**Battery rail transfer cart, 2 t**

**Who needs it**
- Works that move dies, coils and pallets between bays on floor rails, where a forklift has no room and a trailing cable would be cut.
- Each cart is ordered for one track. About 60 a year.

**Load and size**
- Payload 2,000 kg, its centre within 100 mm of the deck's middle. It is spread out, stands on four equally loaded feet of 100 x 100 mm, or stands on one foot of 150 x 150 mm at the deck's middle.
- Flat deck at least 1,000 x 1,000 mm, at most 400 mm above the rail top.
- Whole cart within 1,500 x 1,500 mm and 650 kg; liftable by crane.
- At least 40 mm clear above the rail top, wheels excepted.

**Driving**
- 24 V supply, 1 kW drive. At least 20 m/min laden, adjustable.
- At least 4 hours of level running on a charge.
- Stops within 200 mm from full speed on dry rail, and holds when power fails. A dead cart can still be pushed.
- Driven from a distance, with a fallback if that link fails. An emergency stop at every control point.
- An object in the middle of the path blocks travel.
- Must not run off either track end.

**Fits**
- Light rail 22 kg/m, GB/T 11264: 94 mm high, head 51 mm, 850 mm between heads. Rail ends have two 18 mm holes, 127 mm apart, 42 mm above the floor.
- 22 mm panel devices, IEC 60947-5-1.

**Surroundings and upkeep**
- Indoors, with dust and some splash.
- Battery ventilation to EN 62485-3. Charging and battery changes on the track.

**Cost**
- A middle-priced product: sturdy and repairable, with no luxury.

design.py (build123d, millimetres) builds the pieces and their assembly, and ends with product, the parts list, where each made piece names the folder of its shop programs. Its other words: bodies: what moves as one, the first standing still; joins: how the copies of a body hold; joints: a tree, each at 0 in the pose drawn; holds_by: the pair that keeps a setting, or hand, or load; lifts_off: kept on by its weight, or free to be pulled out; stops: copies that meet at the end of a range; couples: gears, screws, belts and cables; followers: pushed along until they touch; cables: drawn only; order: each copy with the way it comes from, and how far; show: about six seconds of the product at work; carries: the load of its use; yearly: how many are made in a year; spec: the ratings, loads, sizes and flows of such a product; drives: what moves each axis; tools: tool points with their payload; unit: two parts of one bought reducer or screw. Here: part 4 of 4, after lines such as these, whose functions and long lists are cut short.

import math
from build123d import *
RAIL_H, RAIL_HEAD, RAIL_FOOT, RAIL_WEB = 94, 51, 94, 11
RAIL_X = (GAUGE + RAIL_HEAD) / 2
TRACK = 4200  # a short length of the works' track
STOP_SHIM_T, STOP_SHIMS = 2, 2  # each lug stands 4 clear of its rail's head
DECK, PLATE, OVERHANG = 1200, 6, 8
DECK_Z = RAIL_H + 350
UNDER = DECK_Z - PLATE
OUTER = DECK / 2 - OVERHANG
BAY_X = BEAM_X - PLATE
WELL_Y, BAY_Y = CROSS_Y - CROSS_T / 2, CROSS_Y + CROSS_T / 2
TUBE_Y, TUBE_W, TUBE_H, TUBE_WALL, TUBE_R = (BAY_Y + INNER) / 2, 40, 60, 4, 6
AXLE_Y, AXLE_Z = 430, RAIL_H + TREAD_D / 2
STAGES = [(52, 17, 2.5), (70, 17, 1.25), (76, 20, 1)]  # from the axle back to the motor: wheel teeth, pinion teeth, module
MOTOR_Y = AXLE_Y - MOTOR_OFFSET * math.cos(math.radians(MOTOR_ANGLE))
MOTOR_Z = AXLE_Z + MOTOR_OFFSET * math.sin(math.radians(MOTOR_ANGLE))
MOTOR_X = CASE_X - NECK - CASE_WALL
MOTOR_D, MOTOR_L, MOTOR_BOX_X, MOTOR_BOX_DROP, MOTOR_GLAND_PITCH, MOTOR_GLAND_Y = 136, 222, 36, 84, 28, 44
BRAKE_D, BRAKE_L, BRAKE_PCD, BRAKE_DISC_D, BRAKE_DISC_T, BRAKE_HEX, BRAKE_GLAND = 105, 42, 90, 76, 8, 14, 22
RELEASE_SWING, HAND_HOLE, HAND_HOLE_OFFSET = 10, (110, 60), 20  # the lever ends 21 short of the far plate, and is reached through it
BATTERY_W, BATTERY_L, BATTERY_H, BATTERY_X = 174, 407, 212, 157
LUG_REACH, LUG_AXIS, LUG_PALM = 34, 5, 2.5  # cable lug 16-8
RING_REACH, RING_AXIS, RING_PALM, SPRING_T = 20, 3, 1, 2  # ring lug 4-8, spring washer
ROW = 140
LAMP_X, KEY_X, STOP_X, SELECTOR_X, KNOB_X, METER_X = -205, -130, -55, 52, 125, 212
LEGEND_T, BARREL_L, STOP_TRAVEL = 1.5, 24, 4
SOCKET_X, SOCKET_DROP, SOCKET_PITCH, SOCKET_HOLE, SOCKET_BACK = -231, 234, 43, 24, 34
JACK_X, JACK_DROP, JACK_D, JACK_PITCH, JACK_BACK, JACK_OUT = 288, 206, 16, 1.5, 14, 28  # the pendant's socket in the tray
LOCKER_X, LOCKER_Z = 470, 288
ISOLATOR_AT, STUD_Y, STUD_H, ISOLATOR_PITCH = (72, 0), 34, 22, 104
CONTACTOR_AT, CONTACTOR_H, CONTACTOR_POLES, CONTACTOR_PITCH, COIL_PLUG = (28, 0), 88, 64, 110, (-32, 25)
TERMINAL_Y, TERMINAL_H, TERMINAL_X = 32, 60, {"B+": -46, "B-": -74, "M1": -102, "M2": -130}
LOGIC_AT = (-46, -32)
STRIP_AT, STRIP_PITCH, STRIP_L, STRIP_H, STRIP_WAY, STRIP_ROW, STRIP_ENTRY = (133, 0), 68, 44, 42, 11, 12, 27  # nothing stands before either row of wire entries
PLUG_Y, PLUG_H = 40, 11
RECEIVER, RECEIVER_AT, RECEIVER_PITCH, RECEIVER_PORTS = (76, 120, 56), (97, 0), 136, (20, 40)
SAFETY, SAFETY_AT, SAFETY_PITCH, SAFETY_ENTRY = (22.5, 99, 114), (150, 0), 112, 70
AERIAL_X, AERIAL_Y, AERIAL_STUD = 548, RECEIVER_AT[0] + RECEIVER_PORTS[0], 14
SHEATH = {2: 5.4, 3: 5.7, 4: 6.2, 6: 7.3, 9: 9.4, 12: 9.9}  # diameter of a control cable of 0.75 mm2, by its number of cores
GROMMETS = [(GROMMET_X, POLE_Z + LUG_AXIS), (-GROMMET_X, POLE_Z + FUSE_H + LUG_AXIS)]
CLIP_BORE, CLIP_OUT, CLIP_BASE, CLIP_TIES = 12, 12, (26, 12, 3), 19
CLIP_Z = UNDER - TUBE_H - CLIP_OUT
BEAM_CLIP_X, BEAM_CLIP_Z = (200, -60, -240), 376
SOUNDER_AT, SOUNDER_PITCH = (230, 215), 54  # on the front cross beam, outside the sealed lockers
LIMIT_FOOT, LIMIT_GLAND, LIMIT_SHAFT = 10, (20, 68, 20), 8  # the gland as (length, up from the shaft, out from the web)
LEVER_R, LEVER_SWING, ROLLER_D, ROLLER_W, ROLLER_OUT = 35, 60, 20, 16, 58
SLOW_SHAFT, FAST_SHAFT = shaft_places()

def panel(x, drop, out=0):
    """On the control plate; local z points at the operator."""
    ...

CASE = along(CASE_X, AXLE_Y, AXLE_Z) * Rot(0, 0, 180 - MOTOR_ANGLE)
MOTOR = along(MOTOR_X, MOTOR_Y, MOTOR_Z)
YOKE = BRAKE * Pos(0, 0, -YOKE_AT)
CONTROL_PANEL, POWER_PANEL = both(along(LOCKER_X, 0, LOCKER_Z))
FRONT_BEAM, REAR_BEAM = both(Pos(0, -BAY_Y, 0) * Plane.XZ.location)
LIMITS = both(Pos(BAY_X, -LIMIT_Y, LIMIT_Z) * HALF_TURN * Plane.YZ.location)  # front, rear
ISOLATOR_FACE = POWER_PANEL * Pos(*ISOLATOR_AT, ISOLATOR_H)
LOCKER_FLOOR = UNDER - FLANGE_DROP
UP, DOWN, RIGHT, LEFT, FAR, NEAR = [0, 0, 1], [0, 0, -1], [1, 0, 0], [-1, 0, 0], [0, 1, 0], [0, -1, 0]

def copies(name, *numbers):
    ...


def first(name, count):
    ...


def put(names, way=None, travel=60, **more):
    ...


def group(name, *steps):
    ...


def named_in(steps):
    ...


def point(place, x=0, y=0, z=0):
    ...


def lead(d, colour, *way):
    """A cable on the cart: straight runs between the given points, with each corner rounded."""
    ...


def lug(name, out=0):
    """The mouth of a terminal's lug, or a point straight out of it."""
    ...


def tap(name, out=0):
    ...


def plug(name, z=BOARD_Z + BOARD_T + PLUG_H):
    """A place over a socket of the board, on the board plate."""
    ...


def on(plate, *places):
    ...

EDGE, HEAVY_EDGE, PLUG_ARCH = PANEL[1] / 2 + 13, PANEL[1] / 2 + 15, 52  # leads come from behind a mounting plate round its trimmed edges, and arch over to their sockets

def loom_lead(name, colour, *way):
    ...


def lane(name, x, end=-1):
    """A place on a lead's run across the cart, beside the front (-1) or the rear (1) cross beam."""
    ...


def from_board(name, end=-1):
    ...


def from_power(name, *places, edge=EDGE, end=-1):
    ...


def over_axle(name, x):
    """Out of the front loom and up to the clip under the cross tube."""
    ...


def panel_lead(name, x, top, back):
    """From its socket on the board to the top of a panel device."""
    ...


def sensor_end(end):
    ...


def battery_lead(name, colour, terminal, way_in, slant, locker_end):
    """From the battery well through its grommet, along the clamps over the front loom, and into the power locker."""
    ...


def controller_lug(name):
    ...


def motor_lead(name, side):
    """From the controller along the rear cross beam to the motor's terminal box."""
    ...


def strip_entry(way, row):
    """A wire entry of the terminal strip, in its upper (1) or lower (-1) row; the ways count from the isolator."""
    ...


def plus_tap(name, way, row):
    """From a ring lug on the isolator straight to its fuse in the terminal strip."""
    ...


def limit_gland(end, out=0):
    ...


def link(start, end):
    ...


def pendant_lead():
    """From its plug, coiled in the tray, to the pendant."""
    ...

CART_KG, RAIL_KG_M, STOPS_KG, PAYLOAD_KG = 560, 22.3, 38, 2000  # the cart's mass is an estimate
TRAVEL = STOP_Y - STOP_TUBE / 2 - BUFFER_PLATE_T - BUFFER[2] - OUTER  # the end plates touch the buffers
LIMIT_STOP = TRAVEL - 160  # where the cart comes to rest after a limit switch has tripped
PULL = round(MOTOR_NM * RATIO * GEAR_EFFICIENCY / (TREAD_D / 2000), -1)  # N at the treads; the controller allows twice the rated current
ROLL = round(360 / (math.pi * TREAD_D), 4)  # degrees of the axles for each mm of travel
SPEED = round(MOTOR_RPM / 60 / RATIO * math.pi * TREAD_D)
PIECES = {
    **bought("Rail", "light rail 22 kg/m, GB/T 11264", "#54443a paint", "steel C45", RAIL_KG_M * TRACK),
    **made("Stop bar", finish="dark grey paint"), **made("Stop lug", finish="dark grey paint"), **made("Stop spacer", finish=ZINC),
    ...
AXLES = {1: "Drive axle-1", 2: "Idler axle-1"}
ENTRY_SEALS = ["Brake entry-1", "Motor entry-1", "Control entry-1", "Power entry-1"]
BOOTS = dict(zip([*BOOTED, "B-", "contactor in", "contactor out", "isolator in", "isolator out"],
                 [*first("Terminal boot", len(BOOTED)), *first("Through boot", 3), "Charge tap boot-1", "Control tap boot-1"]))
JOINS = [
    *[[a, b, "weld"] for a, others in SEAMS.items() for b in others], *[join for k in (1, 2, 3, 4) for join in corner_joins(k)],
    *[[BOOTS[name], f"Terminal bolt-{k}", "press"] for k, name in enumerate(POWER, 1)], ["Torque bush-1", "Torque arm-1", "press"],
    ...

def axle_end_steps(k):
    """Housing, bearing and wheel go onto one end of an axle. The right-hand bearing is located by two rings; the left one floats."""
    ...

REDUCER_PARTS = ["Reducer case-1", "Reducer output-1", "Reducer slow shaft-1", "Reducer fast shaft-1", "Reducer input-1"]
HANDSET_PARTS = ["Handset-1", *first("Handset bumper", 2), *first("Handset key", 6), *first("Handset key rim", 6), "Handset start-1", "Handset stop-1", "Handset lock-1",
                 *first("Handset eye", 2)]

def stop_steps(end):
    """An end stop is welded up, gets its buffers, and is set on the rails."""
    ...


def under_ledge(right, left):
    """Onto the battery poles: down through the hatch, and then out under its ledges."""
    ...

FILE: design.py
TRACK_STEPS = [
    put(first("Rail", 2)), *stop_steps(1), *stop_steps(2),
    put(copies("Tube plug", 1, 3), RIGHT, 30), put(copies("Tube plug", 2, 4), LEFT, 30),
    *[put(copies("Stop spacer", k, k + 4), path=[[0, y, 0], [x, 0, 0]]) for k, x, y in ((1, 60, -45), (2, 60, 45), (3, -60, 45), (4, -60, -45))],
    *[put(copies("Stop shim", k, k + 1), FAR if k % 4 == 1 else NEAR, 180) for k in range(1, 4 * STOP_SHIMS, 2)],
    put(copies("Stop bolt", 1, 2, 5, 6), RIGHT, 90), put(copies("Stop bolt", 3, 4, 7, 8), LEFT, 90),
    put(copies("Stop nut", 1, 2, 5, 6), LEFT, 30), put(copies("Stop nut", 3, 4, 7, 8), RIGHT, 30)]
CART_STEPS = [
    # The frame is welded up on the deck, lying face down
    put("Deck-1"), put(first("Inner web", 2), DOWN, 300), put(["Front cross beam-1", "Rear cross beam-1"], DOWN, 300), put(first("Hatch ledge", 2), DOWN, 300),
    put(first("Hatch beam", 2), DOWN, 300), put(first("Cross tube", 2), DOWN, 300), put(first("Deck rib", 8), DOWN, 300), put(first("Torque cheek", 2), DOWN, 120),
    put(first("Bulkhead", 4), DOWN, 300), put(first("Wheel arch", 8), DOWN, 300),
    put(first("Vent duct", 2), DOWN, 300), put(first("Hanger post", 4), RIGHT, 150), put(copies("Hanger post", 5, 6, 7, 8), LEFT, 150),
    put("Side plate-1", RIGHT), put("Side plate-2", LEFT), put(first("Beam flange", 2), DOWN),
    group("cradle", put("Cradle floor-1"), put(first("Cradle kerb", 2), UP), put(first("Cradle angle", 2), DOWN)), put("@cradle", DOWN, 80),
    group("control end", put("Control plate-1"), put("Sensor plate-1", FAR, 30)), put("@control end", NEAR),
    group("far end", put("Far plate-1"), put("Sensor plate-2", NEAR, 30)), put("@far end", FAR),
    put("Tray-1", NEAR), put(copies("Lifting lug", 1, 3), RIGHT), put(copies("Lifting lug", 2, 4), LEFT), put(first("Bearing pad", 4), DOWN, 200),
    # Panel devices and sensors
    put(first("Dowel", 8), DOWN, 180), put(first("Beam grommet", 2), FAR, 40),
    put(copies("Loom grommet", 1, 3), RIGHT, 30), put(copies("Loom grommet", 2, 4), LEFT, 30), put(ENTRY_SEALS[::2], NEAR, 30), put(ENTRY_SEALS[1::2], FAR, 30),
    *[put(first(name, 11), DOWN, 240) for name in ("Cable clip", "Clip screw")], *[put(copies(name, 12, 13, 14), FAR, 30) for name in ("Cable clip", "Clip screw")],
    put(["Sounder-1", *first("Loom clamp", 2), *first("Lead clamp", 3)], NEAR, 40), put(first("Beam screw", 7), NEAR, 90),
    put(["Limit switch-1", "Limit lever-1"], LEFT), put(first("Switch screw", 4), LEFT), put(["Limit switch-2", "Limit lever-2"], RIGHT), put(copies("Switch screw", 5, 6, 7, 8), RIGHT),
    put("Aerial-1", DOWN, 30), put("Aerial nut-1", UP, 20),
    put("Range sensor-1", path=[[0, 20, 0], [0, 0, -290]]), put("Range sensor-2", path=[[0, -20, 0], [0, 0, -290]]),
    put(copies("Sensor screw", 1, 2), FAR, 20), put(copies("Sensor screw", 3, 4), NEAR, 20),
    *[put([f"Legend plate-{k}", f"Legend label-{k}"], NEAR, 140) for k in (1, 2, 3, 4)], put(["Lamp body-1", "Lamp lens-1"], NEAR, 180), put("Lamp nut-1", FAR),
    put(["Key barrel-1", "Key-1", "Key ring-1", "Spare key-1"], NEAR, 160), put(["Stop bezel-1", "Stop button-1"], NEAR, 160), put(["Selector bezel-1", "Selector knob-1"], NEAR, 160),
    put([*first("Contact block", 2), "Selector block-1"], FAR, 30),
    put(["Speed pot-1", "Pot spindle-1"], FAR, 40), put("Pot nut-1", NEAR, 140), put("Speed knob-1", NEAR, 140), put("Charge meter-1", NEAR, 180), put("Meter nut-1", FAR),
    # Wheelsets
    group("drive wheelset", put("Drive axle-1"), put("Reducer key-1", UP, 30), put(REDUCER_PARTS, RIGHT, 420),
          group("arm", put("Torque arm-1"), put("Torque bush-1", RIGHT, 40)), put("@arm", RIGHT, 260), put(copies("Drive screw", 5, 6, 7, 8), RIGHT, 260),
          put("Reducer spacer-1", RIGHT, 240), *axle_end_steps(1), *axle_end_steps(2)),
    group("idler wheelset", put("Idler axle-1"), *axle_end_steps(3), *axle_end_steps(4)),
    put(first("Foot shim", 4), DOWN, 180), put("@drive wheelset", DOWN, 260), put("@idler wheelset", DOWN, 260), put(copies("Lock washer", *range(5, 13)), DOWN, 220), put(first("Foot bolt", 8), DOWN, 240),
    put("Torque pin-1", LEFT, 60), put("Pin clip-1", DOWN, 160), put(copies("Port plug", 1, 3), RIGHT, 70), put(copies("Port plug", 2, 4), LEFT, 70),
    # The motor goes in from below, and comes out again with the wheelsets in place
    group("motor", put(["Motor stator-1", "Motor rotor-1"]), put(["Brake magnet-1", "Brake disc-1", "Release yoke-1"], LEFT), put(first("Brake screw", 3), LEFT, 70)),
    put("@motor", path=[[-50, 0, 0], [0, 0, -300]]), put(first("Drive screw", 4), LEFT, 320), put("Release lever-1", FAR, 240),
    # The looms are drawn in. Both mounting plates go in through the side openings, and are wired and plugged from there
    group("logic", put("Board plate-1"), put("Edge trim-1", UP, 20), put("Edge trim-2", DOWN, 20), put(first("Board standoff", 6), LEFT, 30), put("Relay board-1", RIGHT),
          put(first("Board screw", 6), RIGHT), put(["Safety relay-1", "Receiver-1"], RIGHT, 100), put(copies("Unit screw", 11, 12, 13, 14), RIGHT, 120)),
    put("@logic", RIGHT, 160), put(first("Post screw", 4), RIGHT, 160),
    group("control lid", put("Control cover-1"), put("Cover gasket-1", LEFT, 20)), put("@control lid", RIGHT), put(first("Cover screw", 8), RIGHT),
    group("electrics", put("Electrical plate-1"), put("Edge trim-3", UP, 20), put("Edge trim-4", DOWN, 20), put(["Controller-1", "Contactor-1", "Terminal strip-1"], LEFT, 160),
          put(["Isolator-1", "Isolator handle-1"], LEFT, 160), put(first("Unit screw", 10), LEFT, 160)),
    put("@electrics", LEFT, 160), put(copies("Post screw", 5, 6, 7, 8), LEFT, 160), put(copies("Cable lug", *range(5, 13)), LEFT, 160), put("Precharge resistor-1", LEFT, 80),
    put(first("Ring lug", 3), LEFT, 160), *[put(copies(name, *range(6, 14)), LEFT, 160) for name in ("Spring washer", "Terminal bolt")], put(list(BOOTS.values())[5:], LEFT, 160),
    group("power lid", put("Power cover-1"), put("Cover gasket-2", RIGHT, 20), put("Isolator seal-1", LEFT, 20)), put("@power lid", LEFT), put(copies("Cover screw", *range(9, 17)), LEFT),
    group("socket", put("Socket plate-1"), put("Charge socket-1", NEAR, 40), put(copies("Unit screw", 15, 16), NEAR, 30)), put("@socket", DOWN, 110),
    put(copies("Socket screw", 1, 2), NEAR, 140), put(["Pendant socket-1", "Pendant plug-1"], path=[[0, -30, 0], [0, 0, 240]]),
    # Each battery is lowered through the hatch and slid to its side; they are changed from above, by two tie bolts and four terminals
    put("Battery-1", path=[[BATTERY_X - 20, 0, 0], [0, 0, 300]]), put("Battery-2", path=[[20 - BATTERY_X, 0, 0], [0, 0, 300]]),
    put("Battery clamp-1", UP, 140), put(first("Tie washer", 2), UP, 140), put(first("Tie bolt", 2), UP, 300),
    put("Main fuse-1", UP, 140), *under_ledge(copies("Cable lug", 1, 2), copies("Cable lug", 3, 4)), put(first("Spring washer", 5), UP, 140), put(first("Terminal bolt", 5), UP, 140),
    *under_ledge(copies("Terminal boot", 1, 2), copies("Terminal boot", 3, 4)), put("Terminal boot-5", UP, 140),
    group("hatch", put("Hatch-1"), put(first("Hatch rib", 3), DOWN)), put("@hatch", UP), put(first("Hatch screw", 4), UP, 30), put("Pendant-1", UP, 240), put(HANDSET_PARTS, UP, 180)]


def wheelset(end):
    return [AXLES[end]] + [name for k in (2 * end - 1, 2 * end) for name in
                           (f"Wheel-{k}", f"Wheel key-{k}", f"Retainer-{k}", f"Lock washer-{k}", f"Axle bolt-{k}", f"Bearing inner-{k}", *copies("Seal sleeve", k, k + 4))]


MOVING = {
    "drive wheelset": wheelset(1) + ["Reducer output-1", "Reducer key-1", "Reducer spacer-1"], "idler wheelset": wheelset(2),
    "slow shaft": ["Reducer slow shaft-1"], "fast shaft": ["Reducer fast shaft-1"], "rotor": ["Motor rotor-1", "Reducer input-1", "Brake disc-1"],
    "stop button": ["Stop button-1"], "selector": ["Selector knob-1"], "speed knob": ["Pot spindle-1", "Speed knob-1"],
    "front limit lever": ["Limit lever-1"], "rear limit lever": ["Limit lever-2"], "isolator handle": ["Isolator handle-1"], "release lever": ["Release yoke-1", "Release lever-1"],
    "key": ["Key-1", "Key ring-1", "Spare key-1"]}


def hinge(name, body, at, axis, **more):
    return {"name": name, "type": "hinge", "on": "cart", "moves": body, "at": at, "axis": axis, **more}


# Supply: two 12 V 120 Ah batteries in series, 24 V. Fully laden on level track the cart draws about 340 W, so a charge lasts over 4 hours.
# Power rail, 50 A rated, 100 A peak, 16 mm2: 100 A fuse on the plus pole - isolator - contactor - controller B+; controller B- - battery minus; M1, M2 - motor.
#   The two battery leads are double-sheathed. 220 ohm across the contactor charge the controller's capacitors within 5 s of closing the isolator; the 0.1 A can't turn the motor.
# Charging rail, 29 V 20 A, 4 mm2: socket - terminal strip (30 A fuse) - ring lugs on the isolator's input and on B-. The cart charges with its isolator locked off,
#   and all behind the isolator is then dead. The charger's plug joins the pilot pin to minus, which pulls the board's charger relay.
# Control rail, 24 V 3 A, 0.75 mm2: ring lug on the isolator's output - terminal strip (5 A fuse) - relay board (3 A blade fuse) - key switch - receiver, stop circuit, controller, brake.
#   Lamp, meter, knob, range sensors, sounder, stop button and contactor branch off it in 0.34 mm2 (AWG 22), the most that the board's smallest plugs crimp; the pendant in 0.25 mm2.
# Stop circuit: key switch - charger relay - safety relay - selector - the controller's enable, and on through both limit switches to the coils of contactor and brake.
#   The safety relay watches two channels, each through stop button, the pendant's stop and a stop relay of the receiver; a break, or a short between them or to the screen
#   of the pendant's lead, drops it. It stays out until the selected station's start button is pressed and let go with the contactor's mirror contact shut,
#   and the controller then waits for both direction keys to be let go. On radio the receiver's link relay lies in series too.
#   The controller switches the returns of both coils, so it closes the contactor only on charged capacitors; 39 V clamps let them drop out within 50 ms.
# Forward and reverse: receiver or pendant - board (a relay each way, fed through that end's range sensor and limit switch) - controller and sounder.
#   A limit switch's second contact opens the coils' feed, and is bridged only by the command that leads away from its cam. A broken lead reads as a tripped switch.
# The speed knob reaches the controller through the board.
MINUS_TAP_Y, MINUS_TAP_Z, MINUS_ENTRY = -76, TERMINAL_H + LUG_PALM + RING_AXIS, strip_entry(5, -1)
RECEIVER_GLAND, AERIAL_SOCKET, PORT_Z = (RECEIVER_AT[0], -RECEIVER_PORTS[1]), (AERIAL_Y, RECEIVER_PORTS[1]), RECEIVER[2] + 8
BRAKE_X, BEAM_RUN, DROP_Y = MOTOR_X - MOTOR_L - BRAKE_GLAND, BAY_Y + CLIP_OUT, 65 - OUTER
BRAKE_RUN_Z, LIMIT_RUN_Z, LIMIT_RUN_X = BEAM_CLIP_Z + (CLIP_BORE - SHEATH[2]) / 2, BEAM_CLIP_Z - (CLIP_BORE - SHEATH[4]) / 2, BAY_X - LIMIT_GLAND[2]
BEND_ROOM = 32  # over the controller's socket and the receiver's gland
CABLES = [
    lead(8, "red", lug("left rear pole"), lug("right rear pole")),
    battery_lead("plus", "red", "fuse out", GROMMETS[1], 8, (ISOLATOR_AT[0], STUD_Y + LUG_REACH, STUD_H + LUG_AXIS)),
    link("isolator out", "contactor in"), link("contactor out", "B+"),
    battery_lead("minus", "black", "battery minus", GROMMETS[0], 50, controller_lug("B-")),
    motor_lead("M1", -1), motor_lead("M2", 1),
    # Charging and control supply
    loom_lead("charge", "black", *from_power("charge", strip_entry(2, -1), edge=-HEAVY_EDGE), *over_axle("charge", SOCKET_X),
              (SOCKET_X, DROP_Y, CLIP_Z), (SOCKET_X, DROP_Y, UNDER - SOCKET_DROP), (SOCKET_X, SOCKET_BACK - OUTER, UNDER - SOCKET_DROP)),
    plus_tap("isolator in", 2, 1), plus_tap("isolator out", 1, -1),
    lead(4, "black", tap("B-"), *on(POWER_PANEL, (TERMINAL_X["B-"], MINUS_TAP_Y, MINUS_TAP_Z), (MINUS_ENTRY[0], MINUS_TAP_Y, MINUS_TAP_Z), (MINUS_ENTRY[0], MINUS_TAP_Y, STRIP_ENTRY), MINUS_ENTRY)),
    # From locker to locker
    loom_lead("supply", "grey", *from_board("supply"), *from_power("supply", strip_entry(4, 1))[::-1]),
    loom_lead("coil", "black", *from_board("coil"), *from_power("coil", (CONTACTOR_AT[0], *COIL_PLUG), edge=-EDGE)[::-1]),
    loom_lead("controller", "grey", *from_board("controller"), *from_power("controller", (*LOGIC_AT, TERMINAL_H), (*LOGIC_AT, TERMINAL_H + BEND_ROOM), edge=-EDGE)[::-1]),
    # To the control end
    panel_lead("lamp", LAMP_X, 9.5, 40), panel_lead("key", KEY_X, 20, 44), panel_lead("stop", STOP_X, 20, 44), panel_lead("selector", SELECTOR_X, 20, 44),
    panel_lead("knob", KNOB_X, 18, 18), panel_lead("meter", METER_X, 26, 38),
    loom_lead("pendant", "black", *from_board("pendant"), *over_axle("pendant", JACK_X), (JACK_X, DROP_Y, CLIP_Z), (JACK_X, DROP_Y, UNDER - JACK_DROP),
              (JACK_X, JACK_BACK - OUTER, UNDER - JACK_DROP)),
    pendant_lead(),
    loom_lead("front sensor", "grey", *from_board("front sensor"), *over_axle("front sensor", 0), *sensor_end(-1)),
    loom_lead("front limit", "grey", *from_board("front limit"), lane("front limit", LIMIT_RUN_X), limit_gland(0, 24), limit_gland(0)),
    loom_lead("sounder", "black", *from_board("sounder"), lane("sounder", 280), *on(FRONT_BEAM, (280, SOUNDER_AT[1], 15), (SOUNDER_AT[0] + 21, SOUNDER_AT[1], 15))),
    # To the far end
    loom_lead("rear sensor", "grey", *from_board("rear sensor", 1), lane("rear sensor", 280, 1), (280, TUBE_Y, CLIP_Z), (0, TUBE_Y, CLIP_Z), *sensor_end(1)),
    loom_lead("rear limit", "grey", *from_board("rear limit", 1), lane("rear limit", 280, 1), (280, BEAM_RUN, LIMIT_RUN_Z), (-LIMIT_RUN_X, BEAM_RUN, LIMIT_RUN_Z),
              (*limit_gland(1, 24)[:2], LIMIT_RUN_Z), limit_gland(1, 24), limit_gland(1)),
    loom_lead("brake", "grey", *from_board("brake", 1), lane("brake", 295, 1), (295, BEAM_RUN, BRAKE_RUN_Z), (BRAKE_X, BEAM_RUN, BRAKE_RUN_Z), (BRAKE_X, MOTOR_Y, BRAKE_RUN_Z),
              (BRAKE_X, MOTOR_Y, MOTOR_Z + BRAKE_D / 2 + 10)),
    # Within the control locker
    lead(SHEATH[12], "grey", *on(CONTROL_PANEL, plug("receiver"), plug("receiver", PORT_Z + BEND_ROOM), (*RECEIVER_GLAND, PORT_Z + BEND_ROOM), (*RECEIVER_GLAND, PORT_Z))),
    lead(3, "black", *on(CONTROL_PANEL, (*AERIAL_SOCKET, PORT_Z), (*AERIAL_SOCKET, AERIAL_X - LOCKER_X)), (AERIAL_X, AERIAL_Y, LOCKER_FLOOR - PLATE + AERIAL_STUD)),
    lead(SHEATH[9], "grey", *on(CONTROL_PANEL, plug("safety relay"), plug("safety relay", SAFETY_ENTRY), (RECEIVER_AT[0], 2 * PLUG_Y, SAFETY_ENTRY),
                        (SAFETY_AT[0], 2 * PLUG_Y, SAFETY_ENTRY), (SAFETY_AT[0], SAFETY[1] / 2, SAFETY_ENTRY)))]

product = {
    "name": "Battery rail transfer cart, 2 t",
    "yearly": 60,
    "pieces": PIECES,
    "bodies": {"track": named_in(TRACK_STEPS), "cart": [name for name in named_in(CART_STEPS) if not any(name in body for body in MOVING.values())], **MOVING},
    "joins": JOINS,
    "joints": [
        {"name": "travel", "type": "slide", "on": "track", "moves": "cart", "at": [RAIL_X, 0, RAIL_H], "axis": FAR, "range": [-TRAVEL, TRAVEL], "lifts_off": True},
        hinge("drive axle", "drive wheelset", [0, AXLE_Y, AXLE_Z], LEFT),
        hinge("idler axle", "idler wheelset", [0, -AXLE_Y, AXLE_Z], LEFT),
        hinge("slow shaft", "slow shaft", point(CASE, *SLOW_SHAFT), LEFT),
        hinge("fast shaft", "fast shaft", point(CASE, *FAST_SHAFT), LEFT),
        hinge("rotor", "rotor", point(MOTOR), LEFT),
        {"name": "stop button", "type": "slide", "on": "cart", "moves": "stop button", "at": point(panel(STOP_X, ROW)), "axis": FAR, "range": [0, STOP_TRAVEL],
         "holds_by": ["Stop bezel-1", "Stop button-1"]},  # it latches when pressed, and a twist lets it spring out
        hinge("key", "key", point(panel(KEY_X, ROW)), NEAR, range=[-90, 0], holds_by=["Key barrel-1", "Key-1"]),
        hinge("selector", "selector", point(panel(SELECTOR_X, ROW)), NEAR, range=[0, 90], holds_by=["Selector bezel-1", "Selector knob-1"]),
        hinge("speed knob", "speed knob", point(panel(KNOB_X, ROW)), NEAR, range=[-135, 135], holds_by=["Speed pot-1", "Pot spindle-1"]),
        hinge("isolator", "isolator handle", point(ISOLATOR_FACE), LEFT, range=[0, 90], holds_by=["Isolator-1", "Isolator handle-1"]),
        hinge("front limit", "front limit lever", point(LIMITS[0]), RIGHT, range=[0, LEVER_SWING]),
        hinge("rear limit", "rear limit lever", point(LIMITS[1]), LEFT, range=[0, LEVER_SWING]),
        # Held over by hand, it frees the brake so that a dead cart can be pushed; the brake's springs bring it back
        hinge("brake release", "release lever", point(YOKE), UP, range=[0, RELEASE_SWING], holds_by=["Brake magnet-1", "Release yoke-1"])],
    "stops": [{"joint": "travel", "at": TRAVEL, "between": ["Far plate-1", "Buffer-1"]}, {"joint": "travel", "at": -TRAVEL, "between": ["Control plate-1", "Buffer-3"]}],
    "followers": [{"joint": "front limit", "between": ["Limit lever-1", "Limit cam-2"], "toward": -1}, {"joint": "rear limit", "between": ["Limit lever-2", "Limit cam-1"], "toward": -1}],
    "couples": [
        {"follows": "drive axle", "drive": "travel", "between": ["Wheel-1", "Rail-1"], "friction": True, "ratio": ROLL},
        {"follows": "idler axle", "drive": "travel", "between": ["Wheel-3", "Rail-1"], "friction": True, "ratio": ROLL},
        *[{"follows": follower, "drive": driver, "ratio": -wheel_teeth / pinion_teeth, "between": [pinion, gear], "unit": True}
          for (wheel_teeth, pinion_teeth, _), driver, follower, gear, pinion in
          zip(STAGES, ("drive axle", "slow shaft", "fast shaft"), ("slow shaft", "fast shaft", "rotor"), REDUCER_PARTS[1:], REDUCER_PARTS[2:])]],
    # Rated and peak are the motor's pull at the treads; on dry rail the driven wheels grip with about 1.9 kN laden, and 0.8 kN starts the cart
    "drives": [{"joint": "travel", "by": ["Motor stator-1", "Motor rotor-1"], "rated": PULL, "peak": 2 * PULL, "speed": SPEED, "brake": True}],
    "tools": [{"on": "Deck-1", "at": [0, 0, DECK_Z], "payload_kg": PAYLOAD_KG}],
    # The rated load lies on the deck, or stands on the hatch alone
    "carries": [{"on": [seat], "newtons": 9.81 * PAYLOAD_KG} for seat in ("Deck-1", "Hatch-1")],
    "cables": CABLES,
    "order": [*TRACK_STEPS, group("cart", *CART_STEPS), put("@cart", UP, 100)],
    "show": [{"move": {"speed knob": -100}, "seconds": 0.5}, {"light": True, "seconds": 0.3}, {"move": {"travel": LIMIT_STOP}, "seconds": 2.7, "steady": True},
             {"move": {"travel": -200}, "seconds": 3.2, "steady": True}, {"move": {"stop button": STOP_TRAVEL}, "seconds": 0.3}],
    # Mass with the track; watts are the motor's rating, which it needs only to start, and the hours hold for level running at 340 W
    "spec": {"grams": 1000 * (CART_KG + STOPS_KG) + 2 * RAIL_KG_M * TRACK, "volts": 24, "watts": 1000, "run_hours": 4},
}
